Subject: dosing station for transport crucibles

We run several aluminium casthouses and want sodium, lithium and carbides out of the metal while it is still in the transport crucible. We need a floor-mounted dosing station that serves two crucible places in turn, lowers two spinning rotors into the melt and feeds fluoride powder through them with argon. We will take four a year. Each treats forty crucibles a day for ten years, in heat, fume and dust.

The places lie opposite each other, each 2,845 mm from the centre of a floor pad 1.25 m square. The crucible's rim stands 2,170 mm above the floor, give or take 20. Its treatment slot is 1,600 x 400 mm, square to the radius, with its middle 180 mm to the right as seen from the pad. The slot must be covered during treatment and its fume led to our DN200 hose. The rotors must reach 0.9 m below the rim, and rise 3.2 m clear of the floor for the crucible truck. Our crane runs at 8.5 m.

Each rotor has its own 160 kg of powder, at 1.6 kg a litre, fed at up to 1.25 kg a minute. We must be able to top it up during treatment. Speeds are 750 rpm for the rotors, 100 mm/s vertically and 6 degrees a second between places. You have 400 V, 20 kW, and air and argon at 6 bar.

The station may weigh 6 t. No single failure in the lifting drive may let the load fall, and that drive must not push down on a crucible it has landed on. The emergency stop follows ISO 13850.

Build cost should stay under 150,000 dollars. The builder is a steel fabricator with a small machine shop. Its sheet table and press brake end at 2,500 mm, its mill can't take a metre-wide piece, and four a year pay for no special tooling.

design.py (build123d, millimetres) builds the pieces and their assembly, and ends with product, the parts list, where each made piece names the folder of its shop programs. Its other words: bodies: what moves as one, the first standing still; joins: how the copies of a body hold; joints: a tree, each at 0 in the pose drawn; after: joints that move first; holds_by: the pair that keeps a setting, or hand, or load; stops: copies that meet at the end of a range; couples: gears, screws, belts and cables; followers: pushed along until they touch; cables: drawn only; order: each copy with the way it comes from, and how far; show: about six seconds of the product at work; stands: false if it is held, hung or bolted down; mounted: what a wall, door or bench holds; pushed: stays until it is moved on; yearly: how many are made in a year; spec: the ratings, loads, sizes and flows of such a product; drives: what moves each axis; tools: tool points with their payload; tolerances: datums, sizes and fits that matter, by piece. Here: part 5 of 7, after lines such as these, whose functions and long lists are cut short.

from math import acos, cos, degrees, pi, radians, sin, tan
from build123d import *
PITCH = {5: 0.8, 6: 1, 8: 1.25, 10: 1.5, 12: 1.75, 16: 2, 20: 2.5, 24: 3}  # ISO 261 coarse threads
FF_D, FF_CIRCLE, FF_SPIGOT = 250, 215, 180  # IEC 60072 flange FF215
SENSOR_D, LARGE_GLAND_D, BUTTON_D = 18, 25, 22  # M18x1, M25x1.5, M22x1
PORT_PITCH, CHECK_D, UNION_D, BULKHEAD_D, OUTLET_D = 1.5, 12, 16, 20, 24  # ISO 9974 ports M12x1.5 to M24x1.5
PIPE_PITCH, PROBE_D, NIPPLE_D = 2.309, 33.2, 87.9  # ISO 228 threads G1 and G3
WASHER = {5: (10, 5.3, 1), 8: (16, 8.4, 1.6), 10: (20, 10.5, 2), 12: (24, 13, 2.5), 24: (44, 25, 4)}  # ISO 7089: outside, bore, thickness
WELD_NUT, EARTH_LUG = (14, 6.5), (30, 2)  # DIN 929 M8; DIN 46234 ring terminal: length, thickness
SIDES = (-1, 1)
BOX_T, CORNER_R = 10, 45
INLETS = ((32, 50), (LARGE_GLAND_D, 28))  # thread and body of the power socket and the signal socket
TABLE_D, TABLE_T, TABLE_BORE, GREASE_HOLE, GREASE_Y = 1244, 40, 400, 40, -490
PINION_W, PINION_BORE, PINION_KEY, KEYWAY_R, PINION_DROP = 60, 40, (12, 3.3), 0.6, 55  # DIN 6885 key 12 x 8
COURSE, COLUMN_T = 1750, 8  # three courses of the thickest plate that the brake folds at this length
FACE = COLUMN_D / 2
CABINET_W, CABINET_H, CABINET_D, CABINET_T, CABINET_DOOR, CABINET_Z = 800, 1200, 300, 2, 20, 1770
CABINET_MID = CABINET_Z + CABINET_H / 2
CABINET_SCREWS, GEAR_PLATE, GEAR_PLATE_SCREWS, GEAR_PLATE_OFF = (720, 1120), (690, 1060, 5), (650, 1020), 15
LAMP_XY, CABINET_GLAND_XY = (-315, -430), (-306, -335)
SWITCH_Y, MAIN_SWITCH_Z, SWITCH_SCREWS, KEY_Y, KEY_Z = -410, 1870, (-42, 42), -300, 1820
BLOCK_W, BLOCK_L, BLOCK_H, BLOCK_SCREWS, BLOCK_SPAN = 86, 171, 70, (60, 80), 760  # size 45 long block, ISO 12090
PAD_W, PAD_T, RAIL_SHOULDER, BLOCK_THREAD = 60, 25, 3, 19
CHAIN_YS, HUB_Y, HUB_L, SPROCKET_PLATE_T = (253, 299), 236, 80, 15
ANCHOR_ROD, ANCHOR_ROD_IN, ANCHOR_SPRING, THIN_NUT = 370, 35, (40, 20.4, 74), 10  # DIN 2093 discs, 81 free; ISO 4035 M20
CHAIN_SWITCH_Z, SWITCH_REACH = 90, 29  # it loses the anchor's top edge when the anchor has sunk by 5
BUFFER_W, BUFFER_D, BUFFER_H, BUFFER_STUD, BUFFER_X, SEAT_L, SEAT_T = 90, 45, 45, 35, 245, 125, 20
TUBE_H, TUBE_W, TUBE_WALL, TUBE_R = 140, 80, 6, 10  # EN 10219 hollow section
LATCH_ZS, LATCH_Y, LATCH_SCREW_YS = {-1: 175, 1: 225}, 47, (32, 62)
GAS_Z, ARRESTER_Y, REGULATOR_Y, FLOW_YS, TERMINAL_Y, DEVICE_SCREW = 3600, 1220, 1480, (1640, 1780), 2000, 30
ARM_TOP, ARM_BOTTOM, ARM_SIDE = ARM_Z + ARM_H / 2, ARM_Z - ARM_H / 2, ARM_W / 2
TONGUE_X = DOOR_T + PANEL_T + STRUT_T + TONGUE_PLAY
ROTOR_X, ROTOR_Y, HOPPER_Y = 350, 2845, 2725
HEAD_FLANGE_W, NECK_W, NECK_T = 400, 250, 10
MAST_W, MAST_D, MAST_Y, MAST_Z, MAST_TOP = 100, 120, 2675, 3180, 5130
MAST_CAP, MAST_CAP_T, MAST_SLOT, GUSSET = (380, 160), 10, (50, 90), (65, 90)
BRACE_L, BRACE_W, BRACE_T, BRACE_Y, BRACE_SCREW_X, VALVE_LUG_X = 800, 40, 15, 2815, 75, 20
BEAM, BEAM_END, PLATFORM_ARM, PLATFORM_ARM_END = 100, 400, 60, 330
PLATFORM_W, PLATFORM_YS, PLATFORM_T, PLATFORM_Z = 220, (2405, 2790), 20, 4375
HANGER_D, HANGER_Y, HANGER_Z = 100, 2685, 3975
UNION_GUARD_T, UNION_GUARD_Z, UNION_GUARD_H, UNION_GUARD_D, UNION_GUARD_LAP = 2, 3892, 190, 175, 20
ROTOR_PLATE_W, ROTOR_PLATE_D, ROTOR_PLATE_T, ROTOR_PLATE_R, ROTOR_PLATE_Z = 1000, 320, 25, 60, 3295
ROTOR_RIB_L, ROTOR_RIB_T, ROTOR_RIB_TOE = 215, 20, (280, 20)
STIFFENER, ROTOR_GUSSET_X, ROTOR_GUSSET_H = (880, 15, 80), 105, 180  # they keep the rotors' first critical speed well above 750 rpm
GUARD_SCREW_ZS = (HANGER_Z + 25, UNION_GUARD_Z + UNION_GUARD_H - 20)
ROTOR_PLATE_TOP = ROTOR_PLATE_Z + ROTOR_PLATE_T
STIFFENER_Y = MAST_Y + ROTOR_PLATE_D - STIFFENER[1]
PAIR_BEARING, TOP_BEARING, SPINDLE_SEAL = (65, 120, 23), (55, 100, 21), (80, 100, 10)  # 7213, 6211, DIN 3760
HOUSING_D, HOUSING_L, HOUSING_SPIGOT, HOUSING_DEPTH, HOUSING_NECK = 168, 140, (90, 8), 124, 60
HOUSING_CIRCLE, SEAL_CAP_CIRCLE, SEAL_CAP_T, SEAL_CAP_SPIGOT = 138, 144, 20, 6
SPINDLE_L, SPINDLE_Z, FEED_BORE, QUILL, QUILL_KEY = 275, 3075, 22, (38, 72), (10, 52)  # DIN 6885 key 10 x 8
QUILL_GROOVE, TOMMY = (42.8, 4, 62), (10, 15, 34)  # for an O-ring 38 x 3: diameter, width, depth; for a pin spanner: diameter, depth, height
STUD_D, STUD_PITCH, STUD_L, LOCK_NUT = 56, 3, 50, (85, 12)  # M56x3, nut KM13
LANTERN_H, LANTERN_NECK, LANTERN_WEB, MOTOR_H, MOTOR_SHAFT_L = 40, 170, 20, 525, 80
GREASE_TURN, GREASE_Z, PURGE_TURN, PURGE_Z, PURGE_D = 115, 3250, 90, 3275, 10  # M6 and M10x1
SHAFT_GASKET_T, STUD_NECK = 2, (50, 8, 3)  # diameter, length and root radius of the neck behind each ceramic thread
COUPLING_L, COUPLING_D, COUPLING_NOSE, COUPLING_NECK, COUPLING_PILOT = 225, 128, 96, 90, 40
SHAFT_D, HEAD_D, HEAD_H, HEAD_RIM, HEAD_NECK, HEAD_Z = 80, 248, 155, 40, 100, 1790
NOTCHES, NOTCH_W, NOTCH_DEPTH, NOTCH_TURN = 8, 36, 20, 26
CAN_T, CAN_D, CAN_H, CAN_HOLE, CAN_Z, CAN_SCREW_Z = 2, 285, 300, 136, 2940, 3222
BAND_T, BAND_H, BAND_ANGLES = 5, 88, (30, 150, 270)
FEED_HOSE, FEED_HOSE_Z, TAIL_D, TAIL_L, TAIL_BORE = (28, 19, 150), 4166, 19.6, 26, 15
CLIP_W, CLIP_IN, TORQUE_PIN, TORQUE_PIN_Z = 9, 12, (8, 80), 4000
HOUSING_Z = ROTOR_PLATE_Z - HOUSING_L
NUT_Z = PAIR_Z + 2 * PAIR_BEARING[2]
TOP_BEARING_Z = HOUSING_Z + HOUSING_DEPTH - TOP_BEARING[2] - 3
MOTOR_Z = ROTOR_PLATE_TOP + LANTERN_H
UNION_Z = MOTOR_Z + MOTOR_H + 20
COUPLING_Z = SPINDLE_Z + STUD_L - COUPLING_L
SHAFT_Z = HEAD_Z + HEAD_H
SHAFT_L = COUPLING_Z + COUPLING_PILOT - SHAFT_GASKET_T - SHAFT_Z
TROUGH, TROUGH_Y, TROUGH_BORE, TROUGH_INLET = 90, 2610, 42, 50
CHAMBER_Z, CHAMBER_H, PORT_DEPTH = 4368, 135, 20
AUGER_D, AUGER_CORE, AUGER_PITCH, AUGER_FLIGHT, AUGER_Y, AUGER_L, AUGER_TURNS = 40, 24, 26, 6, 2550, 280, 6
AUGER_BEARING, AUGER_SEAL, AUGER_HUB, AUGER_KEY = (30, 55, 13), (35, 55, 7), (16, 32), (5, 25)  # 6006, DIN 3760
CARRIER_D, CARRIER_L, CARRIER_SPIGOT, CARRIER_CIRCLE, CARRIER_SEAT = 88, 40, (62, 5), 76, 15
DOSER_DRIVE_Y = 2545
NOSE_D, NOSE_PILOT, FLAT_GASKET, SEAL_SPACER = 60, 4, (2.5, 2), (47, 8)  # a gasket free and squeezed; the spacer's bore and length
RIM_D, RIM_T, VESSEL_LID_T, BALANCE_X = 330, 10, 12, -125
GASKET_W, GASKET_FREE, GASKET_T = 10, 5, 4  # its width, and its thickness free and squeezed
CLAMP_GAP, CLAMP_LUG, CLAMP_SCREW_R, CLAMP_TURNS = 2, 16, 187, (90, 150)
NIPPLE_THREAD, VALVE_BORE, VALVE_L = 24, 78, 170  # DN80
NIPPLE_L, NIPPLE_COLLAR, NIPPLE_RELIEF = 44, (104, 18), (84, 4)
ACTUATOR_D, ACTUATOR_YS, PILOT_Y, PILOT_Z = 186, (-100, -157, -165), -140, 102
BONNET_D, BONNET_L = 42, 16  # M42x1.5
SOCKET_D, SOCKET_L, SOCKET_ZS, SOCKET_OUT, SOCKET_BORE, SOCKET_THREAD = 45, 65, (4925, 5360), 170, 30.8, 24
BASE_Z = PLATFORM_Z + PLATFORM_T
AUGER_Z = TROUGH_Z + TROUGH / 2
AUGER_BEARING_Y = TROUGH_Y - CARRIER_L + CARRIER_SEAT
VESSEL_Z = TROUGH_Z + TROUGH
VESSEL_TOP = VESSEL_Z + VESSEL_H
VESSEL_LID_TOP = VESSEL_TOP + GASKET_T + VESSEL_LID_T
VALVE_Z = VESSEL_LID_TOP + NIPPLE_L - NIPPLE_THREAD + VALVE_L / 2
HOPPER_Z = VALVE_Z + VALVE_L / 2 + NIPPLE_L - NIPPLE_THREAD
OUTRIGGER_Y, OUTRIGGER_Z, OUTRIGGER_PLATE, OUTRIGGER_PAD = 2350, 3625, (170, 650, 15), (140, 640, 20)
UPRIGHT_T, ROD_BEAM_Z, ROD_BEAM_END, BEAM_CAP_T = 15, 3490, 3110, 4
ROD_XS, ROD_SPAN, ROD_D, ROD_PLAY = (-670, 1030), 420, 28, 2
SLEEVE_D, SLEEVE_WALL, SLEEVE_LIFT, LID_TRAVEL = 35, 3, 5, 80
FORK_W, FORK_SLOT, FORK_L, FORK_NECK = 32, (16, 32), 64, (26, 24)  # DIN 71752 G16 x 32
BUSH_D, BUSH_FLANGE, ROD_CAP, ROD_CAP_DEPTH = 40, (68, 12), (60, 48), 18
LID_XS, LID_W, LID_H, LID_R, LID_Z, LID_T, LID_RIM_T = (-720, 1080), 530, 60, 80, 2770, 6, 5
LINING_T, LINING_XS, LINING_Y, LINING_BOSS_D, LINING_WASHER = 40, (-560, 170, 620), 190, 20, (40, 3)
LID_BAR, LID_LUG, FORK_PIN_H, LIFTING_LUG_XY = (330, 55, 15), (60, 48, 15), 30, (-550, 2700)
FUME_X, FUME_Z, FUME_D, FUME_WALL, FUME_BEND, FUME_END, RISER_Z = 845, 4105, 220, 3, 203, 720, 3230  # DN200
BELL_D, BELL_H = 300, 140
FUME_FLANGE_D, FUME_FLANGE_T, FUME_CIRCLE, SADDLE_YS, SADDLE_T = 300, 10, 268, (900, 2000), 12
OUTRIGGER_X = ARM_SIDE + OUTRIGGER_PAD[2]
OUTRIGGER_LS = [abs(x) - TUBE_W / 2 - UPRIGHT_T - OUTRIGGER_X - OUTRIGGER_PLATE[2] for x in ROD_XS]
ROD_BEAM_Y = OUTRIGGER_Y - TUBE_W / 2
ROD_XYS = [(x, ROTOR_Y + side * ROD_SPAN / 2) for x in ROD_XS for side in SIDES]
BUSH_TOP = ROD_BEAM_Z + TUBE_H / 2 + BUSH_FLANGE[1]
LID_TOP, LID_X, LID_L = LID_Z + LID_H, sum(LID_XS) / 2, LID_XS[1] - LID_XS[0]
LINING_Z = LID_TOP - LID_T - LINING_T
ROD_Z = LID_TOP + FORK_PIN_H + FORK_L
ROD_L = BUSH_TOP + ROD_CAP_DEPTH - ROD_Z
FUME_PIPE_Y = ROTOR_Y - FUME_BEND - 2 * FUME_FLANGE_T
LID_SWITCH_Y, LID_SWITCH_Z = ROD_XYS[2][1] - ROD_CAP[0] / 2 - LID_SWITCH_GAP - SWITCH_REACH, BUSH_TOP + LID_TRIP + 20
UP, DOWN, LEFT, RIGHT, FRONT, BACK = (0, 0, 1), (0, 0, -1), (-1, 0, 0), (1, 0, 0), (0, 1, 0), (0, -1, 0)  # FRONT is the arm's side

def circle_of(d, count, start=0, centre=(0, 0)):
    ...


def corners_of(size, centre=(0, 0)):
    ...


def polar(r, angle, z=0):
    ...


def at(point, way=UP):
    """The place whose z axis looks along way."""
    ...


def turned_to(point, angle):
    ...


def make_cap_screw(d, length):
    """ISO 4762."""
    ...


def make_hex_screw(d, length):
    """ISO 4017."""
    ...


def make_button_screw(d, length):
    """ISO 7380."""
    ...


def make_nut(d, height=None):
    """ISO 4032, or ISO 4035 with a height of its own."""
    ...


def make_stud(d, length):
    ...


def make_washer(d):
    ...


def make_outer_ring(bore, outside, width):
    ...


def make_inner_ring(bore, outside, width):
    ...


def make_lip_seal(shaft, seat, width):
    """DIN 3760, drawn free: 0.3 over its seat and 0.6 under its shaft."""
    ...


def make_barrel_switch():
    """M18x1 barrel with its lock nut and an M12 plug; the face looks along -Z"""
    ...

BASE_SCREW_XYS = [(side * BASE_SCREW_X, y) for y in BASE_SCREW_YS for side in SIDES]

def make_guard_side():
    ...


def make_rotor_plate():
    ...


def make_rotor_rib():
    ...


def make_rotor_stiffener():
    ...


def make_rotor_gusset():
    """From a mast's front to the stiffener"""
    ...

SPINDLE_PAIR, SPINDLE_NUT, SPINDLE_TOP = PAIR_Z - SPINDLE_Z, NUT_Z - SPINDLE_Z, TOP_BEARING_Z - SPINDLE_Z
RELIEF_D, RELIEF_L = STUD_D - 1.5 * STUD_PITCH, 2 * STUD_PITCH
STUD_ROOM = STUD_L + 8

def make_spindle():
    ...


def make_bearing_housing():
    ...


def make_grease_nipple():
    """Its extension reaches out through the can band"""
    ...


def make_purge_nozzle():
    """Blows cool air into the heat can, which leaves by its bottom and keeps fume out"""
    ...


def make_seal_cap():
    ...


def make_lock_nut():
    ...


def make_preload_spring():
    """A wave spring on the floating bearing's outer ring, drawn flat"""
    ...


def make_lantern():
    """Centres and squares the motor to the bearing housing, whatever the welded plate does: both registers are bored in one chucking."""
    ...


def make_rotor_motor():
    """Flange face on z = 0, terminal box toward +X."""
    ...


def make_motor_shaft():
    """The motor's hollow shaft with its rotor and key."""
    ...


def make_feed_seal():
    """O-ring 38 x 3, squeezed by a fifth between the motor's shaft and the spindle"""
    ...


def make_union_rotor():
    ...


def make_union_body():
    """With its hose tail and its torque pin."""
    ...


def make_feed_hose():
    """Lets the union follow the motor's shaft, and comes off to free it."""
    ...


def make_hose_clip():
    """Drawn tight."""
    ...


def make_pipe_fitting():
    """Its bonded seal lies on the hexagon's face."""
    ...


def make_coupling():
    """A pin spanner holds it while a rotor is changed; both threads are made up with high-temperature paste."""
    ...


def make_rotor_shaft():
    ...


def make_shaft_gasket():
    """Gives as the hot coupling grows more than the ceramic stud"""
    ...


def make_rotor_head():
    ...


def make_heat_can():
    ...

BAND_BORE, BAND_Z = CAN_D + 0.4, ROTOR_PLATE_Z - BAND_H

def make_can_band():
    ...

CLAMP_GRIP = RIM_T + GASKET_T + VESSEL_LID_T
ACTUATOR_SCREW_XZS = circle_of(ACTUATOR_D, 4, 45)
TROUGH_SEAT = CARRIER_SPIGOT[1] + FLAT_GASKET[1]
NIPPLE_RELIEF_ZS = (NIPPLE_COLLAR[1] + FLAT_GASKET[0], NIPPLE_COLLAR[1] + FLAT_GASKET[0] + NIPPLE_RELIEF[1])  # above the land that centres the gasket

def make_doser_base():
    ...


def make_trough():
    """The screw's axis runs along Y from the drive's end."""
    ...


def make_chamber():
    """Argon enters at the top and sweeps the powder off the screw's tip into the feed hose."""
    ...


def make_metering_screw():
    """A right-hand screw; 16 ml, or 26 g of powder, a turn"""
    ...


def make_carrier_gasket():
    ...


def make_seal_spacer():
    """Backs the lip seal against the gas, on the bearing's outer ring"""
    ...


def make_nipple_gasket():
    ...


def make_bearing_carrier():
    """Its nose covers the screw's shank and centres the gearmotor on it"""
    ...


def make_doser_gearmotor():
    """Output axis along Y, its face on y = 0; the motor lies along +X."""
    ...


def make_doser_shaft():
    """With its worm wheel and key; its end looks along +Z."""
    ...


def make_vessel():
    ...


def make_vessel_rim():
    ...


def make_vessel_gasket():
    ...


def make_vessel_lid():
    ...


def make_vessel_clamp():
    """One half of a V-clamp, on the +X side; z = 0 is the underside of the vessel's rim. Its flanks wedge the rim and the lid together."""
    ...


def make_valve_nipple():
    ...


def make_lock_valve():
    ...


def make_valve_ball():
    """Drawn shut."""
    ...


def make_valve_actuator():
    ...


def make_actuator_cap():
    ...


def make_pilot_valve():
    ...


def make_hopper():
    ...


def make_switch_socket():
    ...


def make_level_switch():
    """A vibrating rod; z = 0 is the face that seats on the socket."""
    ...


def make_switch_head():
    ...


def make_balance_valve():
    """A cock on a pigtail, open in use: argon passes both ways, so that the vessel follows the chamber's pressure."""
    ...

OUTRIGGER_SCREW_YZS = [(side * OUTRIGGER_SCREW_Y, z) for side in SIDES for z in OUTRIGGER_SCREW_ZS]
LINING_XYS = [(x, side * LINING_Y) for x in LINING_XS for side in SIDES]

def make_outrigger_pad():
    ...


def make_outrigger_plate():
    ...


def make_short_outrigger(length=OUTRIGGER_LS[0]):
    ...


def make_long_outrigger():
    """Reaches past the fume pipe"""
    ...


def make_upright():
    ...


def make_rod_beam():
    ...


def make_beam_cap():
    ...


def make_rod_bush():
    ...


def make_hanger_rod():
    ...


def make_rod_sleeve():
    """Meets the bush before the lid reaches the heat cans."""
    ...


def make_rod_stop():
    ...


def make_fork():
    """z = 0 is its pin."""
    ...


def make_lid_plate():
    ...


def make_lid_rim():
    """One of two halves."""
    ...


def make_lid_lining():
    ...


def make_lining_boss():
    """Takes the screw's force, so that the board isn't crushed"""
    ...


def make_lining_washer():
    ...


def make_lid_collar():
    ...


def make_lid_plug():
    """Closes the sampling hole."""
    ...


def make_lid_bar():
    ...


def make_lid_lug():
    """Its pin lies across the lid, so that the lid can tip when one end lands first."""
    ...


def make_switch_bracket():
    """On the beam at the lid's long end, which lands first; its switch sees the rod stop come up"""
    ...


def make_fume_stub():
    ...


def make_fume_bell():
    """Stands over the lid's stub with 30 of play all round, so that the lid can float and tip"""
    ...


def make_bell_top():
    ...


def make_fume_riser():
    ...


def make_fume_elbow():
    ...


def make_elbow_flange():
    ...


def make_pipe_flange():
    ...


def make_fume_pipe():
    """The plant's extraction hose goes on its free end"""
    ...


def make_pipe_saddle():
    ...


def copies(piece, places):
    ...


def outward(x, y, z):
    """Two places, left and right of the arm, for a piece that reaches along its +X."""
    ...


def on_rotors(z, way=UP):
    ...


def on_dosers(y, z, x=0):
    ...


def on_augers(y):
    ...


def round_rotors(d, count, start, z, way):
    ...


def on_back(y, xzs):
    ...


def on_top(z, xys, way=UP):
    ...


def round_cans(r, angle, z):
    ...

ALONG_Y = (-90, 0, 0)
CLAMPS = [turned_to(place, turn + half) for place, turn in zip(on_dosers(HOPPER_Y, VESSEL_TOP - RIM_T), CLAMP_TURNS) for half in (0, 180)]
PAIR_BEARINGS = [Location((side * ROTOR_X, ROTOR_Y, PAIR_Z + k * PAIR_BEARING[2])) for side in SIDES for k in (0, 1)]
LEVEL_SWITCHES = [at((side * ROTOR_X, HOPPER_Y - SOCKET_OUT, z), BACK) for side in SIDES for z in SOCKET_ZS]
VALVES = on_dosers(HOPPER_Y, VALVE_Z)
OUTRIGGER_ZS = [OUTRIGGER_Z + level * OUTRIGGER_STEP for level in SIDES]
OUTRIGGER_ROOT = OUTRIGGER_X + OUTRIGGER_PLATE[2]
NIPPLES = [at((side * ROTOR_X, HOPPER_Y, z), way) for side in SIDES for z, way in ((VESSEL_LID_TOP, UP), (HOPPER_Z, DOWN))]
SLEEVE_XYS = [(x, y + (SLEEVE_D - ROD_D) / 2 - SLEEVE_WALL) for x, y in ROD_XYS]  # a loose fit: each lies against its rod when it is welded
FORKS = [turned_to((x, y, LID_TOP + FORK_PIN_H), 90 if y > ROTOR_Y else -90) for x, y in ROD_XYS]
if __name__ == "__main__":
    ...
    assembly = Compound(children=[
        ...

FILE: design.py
        *copies(make_guard_side(), on_dosers(HANGER_Y + HANGER_D / 2, UNION_GUARD_Z)),  # Guard side
        *copies(make_button_screw(6, 8), [at((x + side * (BEAM / 2 + UNION_GUARD_T), y, z), (side, 0, 0)) for x, y, _ in on_dosers(HANGER_Y + HANGER_D / 2, 0) for side in SIDES for z in GUARD_SCREW_ZS]),  # Guard screw
        Location((0, ROTOR_Y, ROTOR_PLATE_Z)) * make_rotor_plate(),  # Rotor plate-1
        *copies(make_rotor_rib(), outward(NECK_W / 2, MAST_Y + ROTOR_RIB_T / 2, ROTOR_PLATE_Z)),  # Rotor rib
        Location((0, STIFFENER_Y, ROTOR_PLATE_TOP)) * make_rotor_stiffener(),  # Rotor stiffener-1
        *copies(make_rotor_gusset(), [(side * ROTOR_GUSSET_X, MAST_Y + MAST_D, ROTOR_PLATE_TOP) for side in SIDES]),  # Rotor gusset
        *copies(make_can_band(), on_dosers(ROTOR_Y, BAND_Z)),  # Can band
        *copies(make_bearing_housing(), on_dosers(ROTOR_Y, HOUSING_Z)),  # Bearing housing
        *copies(make_cap_screw(10, 60), round_rotors(HOUSING_CIRCLE, 6, 0, ROTOR_PLATE_TOP + LANTERN_WEB, UP)),  # Housing screw
        *copies(make_grease_nipple(), round_cans(HOUSING_D / 2, GREASE_TURN, GREASE_Z)),  # Grease nipple
        *copies(make_purge_nozzle(), round_cans(BAND_BORE / 2 + BAND_T, PURGE_TURN, PURGE_Z)),  # Purge nozzle
        *copies(make_spindle(), on_dosers(ROTOR_Y, SPINDLE_Z)),  # Spindle
        *copies(make_outer_ring(*PAIR_BEARING), PAIR_BEARINGS),  # Spindle bearing outer
        *copies(make_inner_ring(*PAIR_BEARING), PAIR_BEARINGS),  # Spindle bearing inner
        *copies(make_lock_nut(), on_rotors(NUT_Z)),  # Lock nut
        *copies(make_outer_ring(*TOP_BEARING), on_rotors(TOP_BEARING_Z)),  # Top bearing outer
        *copies(make_inner_ring(*TOP_BEARING), on_rotors(TOP_BEARING_Z)),  # Top bearing inner
        *copies(make_preload_spring(), on_rotors(TOP_BEARING_Z + TOP_BEARING[2])),  # Preload spring
        *copies(make_seal_cap(), on_dosers(ROTOR_Y, HOUSING_Z - SEAL_CAP_T)),  # Seal cap
        *copies(make_lip_seal(*SPINDLE_SEAL), on_rotors(HOUSING_Z - SEAL_CAP_T + 6)),  # Spindle seal
        *copies(make_cap_screw(8, 30), round_rotors(SEAL_CAP_CIRCLE, 4, 45, HOUSING_Z - SEAL_CAP_T, DOWN)),  # Seal cap screw
        *copies(make_feed_seal(), on_rotors(SPINDLE_Z + SPINDLE_L - QUILL_GROOVE[2] + QUILL_GROOVE[1] / 2)),  # Feed seal
        *copies(make_lantern(), on_dosers(ROTOR_Y, ROTOR_PLATE_TOP)),  # Lantern
        *copies(make_rotor_motor(), outward(ROTOR_X, ROTOR_Y, MOTOR_Z)),  # Rotor motor
        *copies(make_motor_shaft(), on_dosers(ROTOR_Y, MOTOR_Z)),  # Motor shaft
        *copies(make_cap_screw(12, 80), round_rotors(FF_CIRCLE, 4, 45, ROTOR_PLATE_Z, DOWN)),  # Motor screw
        *copies(make_union_rotor(), on_rotors(UNION_Z)),  # Union rotor
        *copies(make_union_body(), on_rotors(UNION_Z)),  # Union body
        *copies(make_feed_hose(), on_rotors(FEED_HOSE_Z)),  # Feed hose
        *copies(make_hose_clip(), [(side * ROTOR_X, ROTOR_Y, FEED_HOSE_Z + z) for side in SIDES for z in (CLIP_IN, FEED_HOSE[2] - CLIP_IN)]),  # Hose clip
        *copies(make_pipe_fitting(), on_rotors(CHAMBER_Z)),  # Pipe fitting
        *copies(make_coupling(), on_rotors(COUPLING_Z)),  # Coupling
        *copies(make_heat_can(), on_dosers(ROTOR_Y, CAN_Z)),  # Heat can
        *copies(make_button_screw(5, 8), [Location((side * ROTOR_X, ROTOR_Y, 0)) * at(polar(BAND_BORE / 2 + BAND_T, a, CAN_SCREW_Z), polar(1, a)) for side in SIDES for a in BAND_ANGLES]),  # Can screw
        *copies(make_rotor_shaft(), on_rotors(SHAFT_Z)),  # Rotor shaft
        *copies(make_shaft_gasket(), on_rotors(SHAFT_Z + SHAFT_L)),  # Shaft gasket
        *copies(make_rotor_head(), [turned_to(place, NOTCH_TURN) for place in on_dosers(ROTOR_Y, HEAD_Z)]),  # Rotor head
        *copies(make_doser_base(), on_dosers(0, BASE_Z)),  # Doser base
        *copies(make_washer(10), [at((side * ROTOR_X + x, y, PLATFORM_Z), DOWN) for side in SIDES for x, y in BASE_SCREW_XYS]),  # Doser washer
        *copies(make_cap_screw(10, 50), [at((side * ROTOR_X + x, y, PLATFORM_Z - WASHER[10][2]), DOWN) for side in SIDES for x, y in BASE_SCREW_XYS[:2]]),  # Doser drive screw
        *copies(make_cap_screw(10, 35), [at((side * ROTOR_X + x, y, PLATFORM_Z - WASHER[10][2]), DOWN) for side in SIDES for x, y in BASE_SCREW_XYS[2:]]),  # Doser screw
        *copies(make_trough(), on_dosers(TROUGH_Y, AUGER_Z)),  # Trough
        *copies(make_chamber(), on_dosers(ROTOR_Y, CHAMBER_Z)),  # Chamber
        *copies(make_metering_screw(), on_augers(AUGER_Y)),  # Metering screw
        *copies(make_bearing_carrier(), on_augers(TROUGH_Y - CARRIER_L)),  # Bearing carrier
        *copies(make_carrier_gasket(), on_augers(TROUGH_Y + TROUGH_SEAT - sum(FLAT_GASKET) / 2)),  # Carrier gasket
        *copies(make_outer_ring(*AUGER_BEARING), on_augers(AUGER_BEARING_Y)),  # Doser bearing outer
        *copies(make_inner_ring(*AUGER_BEARING), on_augers(AUGER_BEARING_Y)),  # Doser bearing inner
        *copies(make_seal_spacer(), on_augers(AUGER_BEARING_Y + AUGER_BEARING[2])),  # Seal spacer
        *copies(make_lip_seal(*AUGER_SEAL), on_augers(AUGER_BEARING_Y + AUGER_BEARING[2] + SEAL_SPACER[1])),  # Doser seal
        *copies(make_cap_screw(6, 50), [at((side * ROTOR_X + x, TROUGH_Y - CARRIER_L, AUGER_Z + z), BACK) for side in SIDES for x, z in circle_of(CARRIER_CIRCLE, 4, 45)]),  # Carrier screw
        *copies(make_doser_gearmotor(), on_dosers(DOSER_DRIVE_Y, AUGER_Z)),  # Doser gearmotor
        *copies(make_doser_shaft(), on_augers(DOSER_DRIVE_Y)),  # Doser shaft
        *copies(make_vessel(), on_dosers(HOPPER_Y, VESSEL_Z)),  # Vessel
        *copies(make_vessel_rim(), on_dosers(HOPPER_Y, VESSEL_TOP - RIM_T)),  # Vessel rim
        *copies(make_vessel_gasket(), on_dosers(HOPPER_Y, VESSEL_TOP)),  # Vessel gasket
        *copies(make_vessel_lid(), on_dosers(HOPPER_Y, VESSEL_TOP + GASKET_T)),  # Vessel lid
        *copies(make_vessel_clamp(), CLAMPS),  # Vessel clamp
        *copies(make_cap_screw(8, 35), [place * at((CLAMP_GAP / 2 + CLAMP_LUG, CLAMP_SCREW_R, CLAMP_GRIP / 2), RIGHT) for place in CLAMPS]),  # Clamp screw
        *copies(make_balance_valve(), on_dosers(HOPPER_Y, VESSEL_LID_TOP, BALANCE_X)),  # Balance valve
        *copies(make_valve_nipple(), NIPPLES),  # Valve nipple
        *copies(make_nipple_gasket(), [place * Location((0, 0, NIPPLE_COLLAR[1] + (FLAT_GASKET[1] - FLAT_GASKET[0]) / 2)) for place in NIPPLES]),  # Nipple gasket
        *copies(make_lock_valve(), VALVES),  # Lock valve
        *copies(make_valve_ball(), VALVES),  # Valve ball
        *copies(make_valve_actuator(), VALVES),  # Valve actuator
        *copies(make_actuator_cap(), VALVES),  # Actuator cap
        *copies(make_hex_screw(8, 20), [at((x + u, y + ACTUATOR_YS[2], z + v), BACK) for x, y, z in VALVES for u, v in ACTUATOR_SCREW_XZS]),  # Actuator screw
        *copies(make_pilot_valve(), on_dosers(HOPPER_Y + PILOT_Y, VALVE_Z + PILOT_Z)),  # Pilot valve
        *copies(make_hopper(), on_dosers(HOPPER_Y, HOPPER_Z)),  # Hopper
        *copies(make_switch_socket(), [place * Location((0, 0, -SOCKET_L)) for place in LEVEL_SWITCHES]),  # Switch socket
        *copies(make_level_switch(), LEVEL_SWITCHES),  # Level switch
        *copies(make_switch_head(), LEVEL_SWITCHES),  # Switch head
        *copies(make_outrigger_pad(), outward(ARM_SIDE, OUTRIGGER_Y, OUTRIGGER_Z)),  # Outrigger pad
        *copies(make_outrigger_plate(), outward(OUTRIGGER_X, OUTRIGGER_Y, OUTRIGGER_Z)),  # Outrigger plate
        *copies(make_hex_screw(12, 30), [at((side * OUTRIGGER_ROOT, OUTRIGGER_Y + y, OUTRIGGER_Z + z), (side, 0, 0)) for side in SIDES for y, z in OUTRIGGER_SCREW_YZS]),  # Outrigger screw
        *copies(make_short_outrigger(), [turned_to((-OUTRIGGER_ROOT, OUTRIGGER_Y, z), 180) for z in OUTRIGGER_ZS]),  # Short outrigger
        *copies(make_long_outrigger(), [(OUTRIGGER_ROOT, OUTRIGGER_Y, z) for z in OUTRIGGER_ZS]),  # Long outrigger
        *copies(make_upright(), [(side * (OUTRIGGER_ROOT + length + UPRIGHT_T / 2), OUTRIGGER_Y, OUTRIGGER_Z) for side, length in zip(SIDES, OUTRIGGER_LS)]),  # Upright
        *copies(make_rod_beam(), [(x, ROD_BEAM_Y, ROD_BEAM_Z) for x in ROD_XS]),  # Rod beam
        *copies(make_beam_cap(), [(x, y, ROD_BEAM_Z) for x in ROD_XS for y in (ROD_BEAM_Y, ROD_BEAM_END + BEAM_CAP_T)]),  # Beam cap
        *copies(make_rod_bush(), on_top(BUSH_TOP - BUSH_FLANGE[1], ROD_XYS)),  # Rod bush
        Location((ROD_XS[1], LID_SWITCH_Y, ROD_BEAM_Z + TUBE_H / 2)) * make_switch_bracket(),  # Switch bracket-1
        at((ROD_XS[1], LID_SWITCH_Y, LID_SWITCH_Z), BACK) * make_barrel_switch(),  # Lid switch-1
        *copies(make_hanger_rod(), on_top(ROD_Z, ROD_XYS)),  # Hanger rod
        *copies(make_rod_stop(), on_top(BUSH_TOP, ROD_XYS)),  # Rod stop
        *copies(make_rod_sleeve(), on_top(ROD_Z + SLEEVE_LIFT, SLEEVE_XYS)),  # Rod sleeve
        *copies(make_stud(16, 100), on_top(ROD_Z + ROD_L + 74, ROD_XYS)),  # Rod stud
        *copies(make_stud(16, 50), on_top(ROD_Z + 25, ROD_XYS)),  # Fork stud
        *copies(make_nut(16), on_top(BUSH_TOP + ROD_CAP[1], ROD_XYS)),  # Rod nut
        *copies(make_fork(), FORKS),  # Fork
        *copies(make_hex_screw(16, 50), [place * at((FORK_W / 2, 0, 0), RIGHT) for place in FORKS]),  # Fork screw
        *copies(make_nut(16), [place * at((-FORK_W / 2, 0, 0), LEFT) for place in FORKS]),  # Fork nut
        Location((0, ROTOR_Y, LID_TOP - LID_T)) * make_lid_plate(),  # Lid plate-1
        *copies(make_lid_rim(), [turned_to((LID_X, ROTOR_Y, LID_Z), turn) for turn in (180, 0)]),  # Lid rim
        Location((0, ROTOR_Y, LINING_Z)) * make_lid_lining(),  # Lid lining-1
        *copies(make_lining_boss(), [(x, ROTOR_Y + y, LINING_Z) for x, y in LINING_XYS]),  # Lining boss
        *copies(make_lining_washer(), [at((x, ROTOR_Y + y, LINING_Z), DOWN) for x, y in LINING_XYS]),  # Lining washer
        *copies(make_hex_screw(8, 16), [at((x, ROTOR_Y + y, LINING_Z - LINING_WASHER[1]), DOWN) for x, y in LINING_XYS]),  # Lining screw
        *copies(make_lid_collar(), on_rotors(LID_TOP)),  # Lid collar
        Location((0, ROTOR_Y, LID_TOP)) * make_lid_plug(),  # Lid plug-1
        *copies(make_lid_bar(), [(x, ROTOR_Y, LID_TOP) for x in ROD_XS]),  # Lid bar
        *copies(make_lid_lug(), [(*xy, LID_TOP) for xy in [*ROD_XYS, LIFTING_LUG_XY]]),  # Lid lug
        Location((FUME_X, ROTOR_Y, LID_TOP)) * make_fume_stub(),  # Fume stub-1
        Location((FUME_X, ROTOR_Y, RISER_Z - FUME_WALL - BELL_H)) * make_fume_bell(),  # Fume bell-1
        Location((FUME_X, ROTOR_Y, RISER_Z - FUME_WALL)) * make_bell_top(),  # Bell top-1
        Location((FUME_X, ROTOR_Y, RISER_Z)) * make_fume_riser(),  # Fume riser-1
        Location((FUME_X, ROTOR_Y, FUME_Z - FUME_BEND)) * make_fume_elbow(),  # Fume elbow-1
        Location((FUME_X, ROTOR_Y - FUME_BEND, FUME_Z), (90, 0, 0)) * make_elbow_flange(),  # Elbow flange-1
        Location((FUME_X, FUME_PIPE_Y, FUME_Z), ALONG_Y) * make_pipe_flange(),  # Pipe flange-1
        *copies(make_hex_screw(10, 20), on_back(FUME_PIPE_Y, circle_of(FUME_CIRCLE, 4, 45, (FUME_X, FUME_Z)))),  # Flange screw
        Location((FUME_X, FUME_END, FUME_Z), ALONG_Y) * make_fume_pipe(),  # Fume pipe-1
        *copies(make_pipe_saddle(), [(FUME_X, y, FUME_Z) for y in SADDLE_YS]),  # Pipe saddle
    ])


# ================================================================ materials and bought parts
S355, S235, STAINLESS, C45 = "structural steel S355", "mild steel S235", "stainless steel 304", "steel C45"
WHITE, BLUE, YELLOW, TEAL, DRIVE_BLUE, VIOLET, CREAM = (f"#{rgb} paint" for rgb in ("eef2f2", "86bfee", "f4f850", "58bfe6", "4aa3ea", "9397d6", "e4e4d8"))
STEEL, ZINC, INOX, GREY = "steel", "zinc steel", "#eeeef2 stainless steel", "grey plastic"


def made(material, finish, *names, **more):
    return {name: {"folder": name.lower().replace(" ", "_"), "material": material, "finish": finish, **more} for name in names}


def bought(what, finish, kg=None, threads=(), material=None):
    given = {"bought": what, "finish": finish, "grams": kg and round(1000 * kg), "threads": list(threads), "material": material}
    return {key: value for key, value in given.items() if value}


def thread(male, d, pitch, start, way, length):
    return {"male": male, "d": d, "pitch": pitch, "from": list(start), "to": [a + length * b for a, b in zip(start, way)]}


def tapped(d, starts, way, length, pitch=None):
    return [thread(False, d, pitch or PITCH[d], start, way, length) for start in starts]


def threaded(d, pitch, length, z=0, way=DOWN):
    return [thread(True, d, pitch, (0, 0, z), way, length)]


ORIGIN = [(0, 0, 0)]
SLEWING_RING = "four-point ball slewing ring 1038 x 710 x 85, sealed, outer teeth m6 z171, hardened, with dowel holes"
SLEW_DRIVE = "helical geared motor 400 V 0.55 kW, 186:1, 820 Nm, spring brake 4 Nm, absolute encoder"
HOIST_DRIVE = "helical geared motor 400 V 4 kW, 150:1, 8000 Nm, spring brake 40 Nm with hand release, absolute encoder"
ROTOR_DRIVE = "hollow-shaft induction motor 400 V 5.5 kW, 6 poles, IEC 132 FT215, with speed sensor and thermistor"
DOSER_DRIVE = "worm geared motor 400 V 0.25 kW, 24:1, with thermistor"
GUIDE = "profile rail guide size 45 x 3550 with long roller blocks, scrapers, a safety-rated magnetic scale and four spring-applied rail brakes of 8 kN each, released by air"
ENCLOSURE = "steel enclosure 800 x 1200 x 300 IP55 with door and lock"
LOCK_VALVE = "ball valve DN80 G3 with pneumatic quarter-turn actuator 100 Nm"
UNION = "rotary union DN16 for gas and powder, ceramic faces, M30x1.5 left-hand, with hose tail 19 and torque pin"
BLOWER = "centrifugal blower 400 V 0.37 kW"
LEVEL = "vibrating-rod level switch 24 V, G1 with bonded seal"
CHOCKING = "epoxy chocking resin, poured in place"
LATCH, HINGE = "quarter-turn lever latch with detent and grip", "weld-on pin hinge 14 x 80"
BLOCK_THREADS = tapped(10, [(x, BLOCK_H, z) for x, z in corners_of(BLOCK_SCREWS)], BACK, BLOCK_THREAD)
PANEL_THREADS = tapped(6, [(0, 0, level * DEVICE_SCREW) for level in SIDES], LEFT, 14)

CABINET_THREADS = [*tapped(8, [(x, -CABINET_T - GEAR_PLATE_OFF, z) for x, z in corners_of(GEAR_PLATE_SCREWS)], FRONT, GEAR_PLATE_OFF),
                   *tapped(20, [(x, y + FACE, CABINET_H / 2) for x, y in (LAMP_XY, CABINET_GLAND_XY)], DOWN, 10, 1.5),
                   *tapped(5, [(CABINET_W / 2, SWITCH_Y + FACE, MAIN_SWITCH_Z - CABINET_MID + z) for z in SWITCH_SCREWS], LEFT, 8),
                   *tapped(BUTTON_D, [(CABINET_W / 2, KEY_Y + FACE, KEY_Z - CABINET_MID)], LEFT, 8, 1)]
VALVE_THREADS = [*tapped(NIPPLE_D, [(0, 0, -VALVE_L / 2), (0, 0, VALVE_L / 2 - NIPPLE_THREAD)], UP, NIPPLE_THREAD, PIPE_PITCH),
                 *tapped(10, [(side * VALVE_LUG_X, BRACE_Y - HOPPER_Y, MAST_TOP + MAST_CAP_T - VALVE_Z) for side in SIDES], DOWN, 20),
                 thread(True, BONNET_D, 1.5, (0, ACTUATOR_YS[0], 0), BACK, BONNET_L)]
ACTUATOR_THREADS = [*tapped(8, [(x, ACTUATOR_YS[1], z) for x, z in ACTUATOR_SCREW_XZS], FRONT, 18), *tapped(UNION_D, [(0, PILOT_Y, PILOT_Z)], DOWN, 14, PORT_PITCH),
                    *tapped(BONNET_D, [(0, ACTUATOR_YS[0], 0)], BACK, BONNET_L + 2, 1.5)]
# Screws of M12 and over are grade 10.9 and clamp bare faces; those of the lid, heat shield and cans are A2.
# Every screw on a drive, a spindle, a chain anchor or a hanger rod is set with thread lock.
SCREWS = {"Levelling screw": "ISO4017 M24x140", "Ring screw": "ISO4762 M16x100", "Skirt screw": "ISO7380 M6x16", "Pinion screw": "ISO4017 M16x35", "Slew drive screw": "ISO4017 M12x35",
          "Foot washer": "ISO7089 M24", "Hoist washer": "ISO7089 M24", "Foot screw": "ISO4017 M24x70", "Cover screw": "ISO4017 M8x12", "Duct screw": "ISO4762 M8x12", "Rail screw": "ISO4762 M12x45",
          "Block screw": "ISO4762 M10x40", "Cheek screw": "ISO4762 M8x25", "Anchor screw": "ISO4762 M16x50", "Hoist screw": "ISO4017 M24x110", "Axle screw": "ISO4017 M16x35",
          "Idler screw": "ISO4017 M12x35", "Cabinet screw": "ISO4762 M8x12", "Gear plate screw": "ISO4762 M8x16", "Device screw": "ISO4762 M5x8", "Switch screw": "ISO4762 M5x12",
          "Root screw": "ISO4762 M20x45", "Shield screw": "ISO4017 M8x35", "Panel screw": "ISO4017 M8x12", "Blower screw": "ISO4017 M8x20", "Gas panel screw": "ISO4762 M6x12",
          "Nose screw": "ISO4762 M16x40", "Brace screw": "ISO4017 M10x30", "Guard screw": "ISO7380 M6x8", "Housing screw": "ISO4762 M10x60", "Seal cap screw": "ISO4762 M8x30",
          "Motor screw": "ISO4762 M12x80", "Can screw": "ISO7380 M5x8", "Doser drive screw": "ISO4762 M10x50", "Doser screw": "ISO4762 M10x35", "Carrier screw": "ISO4762 M6x50",
          "Outrigger screw": "ISO4017 M12x30", "Rod stud": "ROD M16x100", "Rod nut": "ISO4032 M16", "Fork screw": "ISO4017 M16x50", "Lining screw": "ISO4017 M8x16", "Flange screw": "ISO4017 M10x20",
          "Latch screw": "ISO4762 M5x10", "Tongue screw": "ISO7380 M5x10", "Clamp screw": "ISO4762 M8x35", "Sprocket screw": "ISO4017 M24x50", "Actuator screw": "ISO4017 M8x20",
          "Access screw": "ISO4017 M8x12", "Earth screw": "ISO4017 M8x16", "Anchor dowel": "ISO2338 16x50", "Fork stud": "ROD M16x50", "Idler washer": "ISO7089 M12", "Cabinet washer": "ISO7089 M8",
          "Tongue washer": "ISO7089 M5", "Brace washer": "ISO7089 M10", "Doser washer": "ISO7089 M10", "Dowel": "ISO2338 12x40", "Buffer nut": "ISO4032 M12", "Jack screw": "ISO4017 M12x100", "Jack nut": "ISO4032 M12",
          "Anchor rod": f"ROD M20x{ANCHOR_ROD}", "Anchor nut": "ISO4032 M20", "Anchor lock nut": "ISO4035 M20", "Rod lock nut": "ISO4035 M20", "Hose plate screw": "ISO7380 M6x16", "Beam cover screw": "ISO4017 M10x20"}
PIECES = {  # on the lid and the fume pipe the paint is a heat-resistant silicone one
    **made(S355, WHITE, "Floor flange", "Mid flange", "Side rib", "Face rib", "Ring plate", "Turntable", "Outrigger plate", "Short outrigger", "Long outrigger", "Upright", "Rod beam", "Lid bar",
           "Lid lug", "Stop base", "Stop lug", "Toggle pin", "Toggle", "Striker"),
    **made(S235, WHITE, "Pedestal wall", "Access wall", "Access cover", "Pedestal neck", "Station flag", "Skirt", "Lobe skirt", "Lobe floor", "Beam cap", "Rod bush", "Lid plate", "Lid rim", "Lid collar", "Lid plug", "Fume stub",
           "Lining boss", "Fume riser", "Elbow flange", "Pipe flange", "Fume pipe", "Fume bell", "Bell top", "Switch bracket", "Hose plate"),
    **made(S355, BLUE, "Foot plate", "Column cap", "Hoist bed", "Top bracket", "Rail pad", "Buffer seat", "Low seat rib", "Top seat rib", "Idler post", "Idler plate", "Jack lug",
           "Lower back", "Middle back", "Upper back", "Lower front", "Middle front", "Upper front"),
    **made(S235, BLUE, "Diaphragm", "Corner web", "Idler guard", "Lower hatch", "Upper hatch", "Duct", "Duct end"),
    **made(S235, TEAL, "Hoist guard", "Guard front"),
    **made(S235, "#3a80bd paint", "Entry box", "Entry floor"),
    **made("aluminium 5052-H32", "#1c2fe0 paint", "Name plate"),
    **made("aluminium 5052-H32", YELLOW, "Button plate"),
    **made(S355, YELLOW, "Carriage", "Cheek", "Root flange", "Chord", "Arm post", "Nose plate", "Arm lug", "Head flange", "Neck side", "Neck end", "Mast", "Mast cap", "Mast gusset",
           "Cross beam", "Platform arm", "Platform", "Hanger", "Rotor plate", "Rotor rib", "Rotor stiffener", "Rotor gusset", "Platform gusset", "Outrigger pad", "Pipe saddle"),
    **made(S235, YELLOW, "Panel strut", "Deck", "Arm floor", "Door panel", "Gas panel", "Inner door", "Outer door", "Cable hood", "Hood end", "Cable carrier", "Valve brace", "Union guard", "Guard side",
           "Beam cover", "Conduit"),
    **made(S235, ZINC, "Pinion plate", "Sprocket plate", "Chain keeper", "Anchor guide", "Idler spacer", "Idler collar", "Axle plate", "Rod stop", "Lantern", "Gear plate"),
    **made(C45, "blackened steel", "Idler axle", "Anchor ledge", "Bearing housing", "Seal cap"),
    **made("alloy steel 42CrMo4", "blackened steel", "Chain anchor"),
    **made("alloy steel 42CrMo4", STEEL, "Pinion"),
    **made("alloy steel 42CrMo4", STEEL, "Spindle", threads=threaded(STUD_D, STUD_PITCH, STUD_L - RELIEF_L, way=UP) + threaded(PAIR_BEARING[0], 2, 14, SPINDLE_NUT, UP)),
    **made(STAINLESS, INOX, "Coupling", threads=tapped(STUD_D, [(0, 0, COUPLING_PILOT), (0, 0, COUPLING_L - STUD_L)], UP, STUD_L, STUD_PITCH)),
    **made(STAINLESS, INOX, "Heat shield", "Can band", "Heat can", "Seal spacer", "Doser base", "Trough", "Chamber", "Metering screw", "Bearing carrier", "Vessel", "Vessel rim", "Vessel lid",
           "Hopper", "Switch socket", "Rod sleeve", "Lining washer"),
    **made(STAINLESS, INOX, "Valve nipple", threads=threaded(NIPPLE_D, PIPE_PITCH, NIPPLE_L - NIPPLE_RELIEF_ZS[1], NIPPLE_L)),
    **made(STAINLESS, INOX, "Hanger rod", threads=tapped(16, [(0, 0, 0), (0, 0, ROD_L - 32)], UP, 32)),
    **made("silicone", "white silicone", "Vessel gasket", "Carrier gasket", "Nipple gasket"),
    **{name: {"bought": what} for name, what in SCREWS.items()},
    **{name: bought(CHOCKING, "#d8dcdc plastic", kg, material="resin") for name, kg in (("Lower ring bed", 1.5), ("Upper ring bed", 1.6), ("Foot bed", 3.3), ("Rail bed", 1.9), ("Root bed", 1.9))},
    "Supply socket": bought("circular power inlet 400 V 70 A, 5 poles, size M40, with M32x1.5 stud and cable clamp", ZINC, 0.6, threaded(INLETS[0][0], PORT_PITCH, BOX_T)),
    "Signal socket": bought("circular signal socket 24 V, 19 poles, size M23, with M25x1.5 stud and cable clamp", ZINC, 0.15, threaded(INLETS[1][0], PORT_PITCH, BOX_T)),
    "Bulkhead union": bought("push-in bulkhead union M20x1.5 for 12 mm hose at both ends", "brass", 0.08, threaded(BULKHEAD_D, PORT_PITCH, BOX_T + 14)),
    "Hose union": bought("swivel tee hose union M16x1.5 for 10 mm and 8 mm hose, with bonded seal", "brass", 0.06, threaded(UNION_D, PORT_PITCH, 16)),
    "Ring gear": bought(SLEWING_RING, STEEL, 110),
    "Ring race": bought(SLEWING_RING, STEEL, 115),
    "Slew switch": bought("inductive switch M18x1 24 V, quasi-flush, range 12 mm", "nickel", 0.09, threaded(SENSOR_D, 1, TABLE_T)),
    "Lift switch": bought("inductive safety switch M18x1 24 V, non-flush, range 8 mm, with 5 m moulded-on lead", "nickel", 0.12, threaded(SENSOR_D, 1, COLUMN_T)),
    "Chain switch": bought("inductive safety switch M18x1 24 V with M12 plug", "nickel", 0.08, threaded(SENSOR_D, 1, SWITCH_REACH)),
    "Lid switch": bought("inductive safety switch M18x1 24 V, non-flush, range 8 mm, with M12 plug", "nickel", 0.08, threaded(SENSOR_D, 1, SWITCH_REACH)),
    "Slew gearmotor": bought(SLEW_DRIVE, VIOLET, 52),
    "Slew shaft": bought(SLEW_DRIVE, STEEL, 6, tapped(16, [(0, 0, 0.2 - PINION_W)], UP, 36)),
    "Buffer": bought("polyurethane buffer 90 x 45 x 45 with steel faces and M12 stud, 20 kN", "black rubber", 0.4, threaded(12, 1.75, BUFFER_STUD)),
    "Gland": bought("cable gland M20x1.5", GREY, 0.012, threaded(20, 1.5, 8)),
    "Hoist gland": bought("cable gland M32x1.5", GREY, 0.03, threaded(32, 1.5, 8)),
    "Loop gland": bought("cable gland M25x1.5, grips 11 to 17", GREY, 0.02, threaded(LARGE_GLAND_D, 1.5, 8)),
    **{name: bought("edge trim, cut to length", "black rubber", 0.04, material="rubber EPDM") for name in ("Entry trim", "Inlet trim", "Slot trim")},
    "Earth lug": bought("ring terminal DIN 46234 for M8 and 10 mm2", "tin", 0.005, material="copper"),
    "Weld nut": bought("weld nut DIN 929 M8", STEEL, 0.006, tapped(8, ORIGIN, UP, WELD_NUT[1]), S235),
    "Rail": bought(GUIDE, STEEL, 37),
    "Guide block": bought(GUIDE, "blackened steel", 3.6, BLOCK_THREADS),
    "Rail brake": bought(GUIDE, STEEL, 5, BLOCK_THREADS),
    "Rail encoder": bought(GUIDE, STEEL, 1.5, BLOCK_THREADS),
    "Anchor spring": bought("stack of 30 disc springs DIN 2093 A40, nested in pairs, 81 free, 13 kN at 10 mm", "blackened steel", 0.5),
    "Hoist gearmotor": bought(HOIST_DRIVE, DRIVE_BLUE, 275),
    "Hoist shaft": bought(HOIST_DRIVE, STEEL, 30, tapped(24, [(0, 0, 0.2 - HUB_L)], UP, 50)),
    "Drive sprocket": bought("double simplex sprocket 20B-1 z20, bore 90 with keyway, hardened teeth", STEEL, 13),
    "Idler sprocket": bought("double simplex idler sprocket 20B-1 z20, bored for two bearings 6208, hardened teeth", STEEL, 14),
    "Chain": bought("roller chain 20B-1, 290 links, 95 kN, one of a matched pair, riveted endless in place", "blackened steel", 34),
    **{f"{name} {part}": bought(what, STEEL, kg / 2) for part in ("outer", "inner") for name, what, kg in (
        ("Idler bearing", "ball bearing 6208-2RS", 0.37), ("Spindle bearing", "angular contact ball bearing 7213", 1), ("Top bearing", "ball bearing 6211-2Z", 0.6), ("Doser bearing", "ball bearing 6006-2RS", 0.12))},
    "Cabinet": bought(ENCLOSURE, "#dde5e2 paint", 34, CABINET_THREADS),
    "Cabinet door": bought(ENCLOSURE, "#dde5e2 paint", 16),
    "Large inverter": bought("frequency inverter 400 V 7.5 kW 17 A, peak 26 A, with heat sink, fan, safe torque off, limit switch inputs and brake output", "dark grey plastic", 3.7),
    "Small inverter": bought("frequency inverter 400 V 0.75 kW 2.2 A with heat sink, fan, safe torque off and brake output", "dark grey plastic", 1.7),
    "Braking resistor": bought("braking resistor 75 ohm 600 W, 3 kW for 30 s, with thermal switch and silicone leads", "aluminium", 1.5),
    "Mounting rail": bought("top-hat rail TS35 x 7.5 x 600", ZINC, 0.2),
    "Power supply": bought("rail power supply 400 V to 24 V 10 A, fused", GREY, 1),
    "Controller": bought("programmable controller 24 V with fieldbus and 32 inputs and outputs", "dark grey plastic", 0.8),
    "Safety relay": bought("programmable two-channel safety relay 24 V with speed monitor, delayed outputs and safe fieldbus", "yellow plastic", 0.3),
    "Blower starter": bought("motor starter 400 V 1.6 A with overload trip", GREY, 0.35),
    "Terminal strip": bought("rail terminals with earth terminals and fuses 50 A", GREY, 1.2),
    "Branch breaker": bought("circuit breaker 400 V C10, 3 poles", GREY, 0.35),
    "Contactor": bought("contactor 400 V 65 A, coil 24 V, with mirror contact", "dark grey plastic", 1),
    "Main switch": bought("main switch 400 V 63 A, lockable", "red plastic", 0.4),
    "Stop button": bought("emergency stop button 22 mm, two contacts", "red plastic", 0.08, threaded(BUTTON_D, 1, 10)),
    "Button nut": bought("ring nut M22x1", "black plastic", 0.004, tapped(BUTTON_D, ORIGIN, UP, 6, 1)),
    "Key switch": bought("key switch 22 mm, reset and override, sprung back to its middle", "nickel", 0.08, threaded(BUTTON_D, 1, 10)),
    "Signal lamp": bought("signal lamp 24 V 3 W with M20 foot", "white plastic", 0.4, threaded(20, 1.5, 10)),
    "Filter fan": bought("filter fan 24 V 20 W, 180 m3/h, cut-out 177", GREY, 1, material="ABS"),
    "Air filter": bought("outlet filter, cut-out 177", GREY, 0.3, material="ABS"),
    "Preload spring": bought("wave spring 100 x 89 for bearing 6211, free height 5", STEEL, 0.015),
    "Shield spacer": bought("spacer sleeve 18 x 8.4 x 20", INOX, 0.03),
    "Hinge pin": bought(HINGE, STEEL, 0.06),
    "Hinge leaf": bought(HINGE, STEEL, 0.03),
    "Latch": bought(LATCH, ZINC, 0.15, tapped(5, [(0, y, 0) for y in LATCH_SCREW_YS], LEFT, 10)),
    "Latch lever": bought(LATCH, ZINC, 0.12, tapped(5, [(TONGUE_X + 3.8, LATCH_Y, 0)], LEFT, 12)),
    "Latch tongue": bought("cam tongue 41 mm for an 8 mm square", ZINC, 0.03),
    "Latch grip": bought(LATCH, "#d0502a plastic", 0.01),
    "Blower": bought(BLOWER, "#dfe6f5 paint", 9),
    "Blower motor": bought(BLOWER, "#f0c85a paint", 8),
    "Junction box": bought("junction box IP65 with terminals and a fieldbus module 24 V with safe inputs and outputs", GREY, 7, PANEL_THREADS),
    "Gas regulator": bought("argon pressure regulator 10 bar to 0.8 bar with filter, relief valve 1 bar and pressure switch", "aluminium", 1.1, PANEL_THREADS),
    "Flow controller": bought("argon mass flow controller 60 l/min 24 V with pressure sensor", "aluminium", 0.9, PANEL_THREADS),
    "Valve terminal": bought("pneumatic valve terminal 24 V, 4 valves", "aluminium", 1.8, PANEL_THREADS),
    "Arrester valve": bought("two-channel safety exhaust valve 3/2, 24 V 5 W, with pressure switch", "aluminium", 1.2, PANEL_THREADS),
    "Grease nipple": bought("grease nipple DIN 71412 on a 76 mm extension, M6", ZINC, 0.04, threaded(6, 1, 6)),
    "Purge nozzle": bought("hose fitting M10x1 with throttle, 30 l/min", "brass", 0.02, threaded(PURGE_D, 1, BAND_T + 1)),
    "Lock nut": bought("bearing lock nut KM13 M65x2, self-locking", STEEL, 0.2, tapped(PAIR_BEARING[0], ORIGIN, UP, LOCK_NUT[1], 2)),
    "Spindle seal": bought("lip seal DIN 3760 80 x 100 x 10", "brown rubber", 0.05, material="rubber FKM"),
    "Doser seal": bought("pressure lip seal 35 x 55 x 7, 5 bar", "brown rubber", 0.015, material="rubber FKM"),
    "Feed seal": bought("ORING 38x3", "brown rubber", material="rubber FKM"),
    "Rotor motor": bought(ROTOR_DRIVE, CREAM, 46, tapped(12, [(*xy, 0) for xy in circle_of(FF_CIRCLE, 4, 45)], UP, 20)),
    "Motor shaft": bought(ROTOR_DRIVE, STEEL, 22, tapped(30, [(0, 0, UNION_Z - MOTOR_Z)], DOWN, 22, 1.5)),
    "Union rotor": bought(UNION, INOX, 0.7, threaded(30, 1.5, 20)),
    "Union body": bought(UNION, INOX, 2.4),
    "Pipe fitting": bought("hose tail 19 with M24x1.5 stud and bonded seal", INOX, 0.2, threaded(OUTLET_D, PORT_PITCH, 14, way=UP)),
    "Feed hose": bought("antistatic abrasion hose 19 x 28, 10 bar, cut to length", "black rubber", 0.06, material="rubber CR"),
    "Hose clip": bought("worm-drive hose clip DIN 3017 20-32", INOX, 0.02),
    "Rotor shaft": bought("silicon carbide injection shaft 80 x 1090, bore 22, M56x3 ends", "#a9b6c0 ceramic", 13,
                          [thread(True, STUD_D, STUD_PITCH, (0, 0, z + way[2] * STUD_NECK[1]), way, STUD_L - 2 - STUD_NECK[1]) for z, way in ((0, DOWN), (SHAFT_L, UP))]),
    "Rotor head": bought("rotor head 248 of impregnated graphite, balanced, M56x3", "#a9b6c0 ceramic", 5, tapped(STUD_D, [(0, 0, HEAD_H)], DOWN, STUD_ROOM, STUD_PITCH)),
    "Shaft gasket": bought("graphite foil gasket 79 x 58 x 2", "#55585c ceramic", 0.005),
    "Doser gearmotor": bought(DOSER_DRIVE, CREAM, 14, tapped(10, [(x, y - DOSER_DRIVE_Y, -TROUGH / 2) for x, y in BASE_SCREW_XYS[:2]], UP, 20)),
    "Doser shaft": bought(DOSER_DRIVE, STEEL, 1.2),
    "Vessel clamp": bought("V-clamp half 330", INOX, 0.6, tapped(8, [(CLAMP_GAP / 2, -CLAMP_SCREW_R, CLAMP_GRIP / 2)], RIGHT, CLAMP_LUG)),
    "Balance valve": bought("full-bore service cock DN6 on a pigtail, open both ways, M12x1.5 with bonded seal", INOX, 0.3, threaded(CHECK_D, PORT_PITCH, 10)),
    "Lock valve": bought(LOCK_VALVE, INOX, 7, VALVE_THREADS),
    "Valve ball": bought(LOCK_VALVE, INOX, 2.5),
    "Valve actuator": bought(LOCK_VALVE, "black paint", 3.5, ACTUATOR_THREADS),
    "Actuator cap": bought(LOCK_VALVE, "#dfae84 paint", 0.6),
    "Pilot valve": bought("solenoid pilot valve 5/2, 24 V 3 W", "aluminium", 0.4, threaded(UNION_D, PORT_PITCH, 12)),
    "Level switch": bought(LEVEL, INOX, 0.7, threaded(PROBE_D, PIPE_PITCH, 19) + threaded(36, 1.5, 12, 50, UP)),
    "Switch head": bought(LEVEL, "#dde24c plastic", 0.4, tapped(36, [(0, 0, 50)], UP, 14, 1.5)),
    "Fork": bought("fork head DIN 71752 G16 x 32", ZINC, 0.29, tapped(16, [(0, 0, FORK_L)], DOWN, FORK_L - FORK_SLOT[1])),
    "Fork nut": bought("all-metal lock nut ISO 7042 M16", ZINC, 0.04, tapped(16, ORIGIN, UP, 14.8)),
    "Lid lining": bought("calcium silicate board 40 mm, 1000 C, cut to size", "#d8d4c8 ceramic", 10),
    "Fume elbow": bought("weld elbow DN200 90 deg, short radius", WHITE, 5, material=S235),
}


# ================================================================ order of assembly
def of(name, *numbers):
    """Copies by number; of("Rib", 1, ..., 8) gives a run."""
    run = range(numbers[0], numbers[2] + 1) if ... in numbers else numbers or (1,)
    return [f"{name}-{k}" for k in run]


def one(*names):
    return [f"{name}-1" for name in names]


def put(names, way=None, travel=None, **more):
    return {"put": names, **({"from": list(way), "travel": travel} if way else {}), **more}


def each(names, way, travel):
    return [put([name], way, travel) for name in names]


def fit(group, steps, way=None, travel=None, **more):
    """Builds a group aside, then fits it."""
    return [{"group": group, "steps": steps}, put(["@" + group], way, travel, **more)]


def sided(name, travel, count=1):
    """The left copies come from the left, the right ones from the right."""
    return [put(of(name, 1, ..., count), LEFT, travel), put(of(name, count + 1, ..., 2 * count), RIGHT, travel)]


def named(steps):
    return [name for step in steps for name in (named(step["steps"]) if "group" in step else step["put"]) if name[0] != "@"]


def bearing(name, k):
    return of(f"{name} outer", k) + of(f"{name} inner", k)


def poured(*names):
    return put(list(names), in_place="poured")


PEDESTAL_WELDMENT = [
    put(one("Floor flange")), put(one("Pedestal wall"), LEFT, 600), put(one("Access wall"), RIGHT, 600), *sided("Side rib", 200, 4), put(of("Face rib", 1, 2, 3), BACK, 200), put(of("Face rib", 4, 5, 6), FRONT, 200),
    put(one("Mid flange"), UP, 100), *sided("Pedestal neck", 600), put(one("Ring plate"), UP, 100), put(of("Station flag", 1, 2), UP, 200),
    put(one("Stop base"), UP, 200), put(one("Toggle pin") + of("Stop lug", 1, 2), UP, 200)]
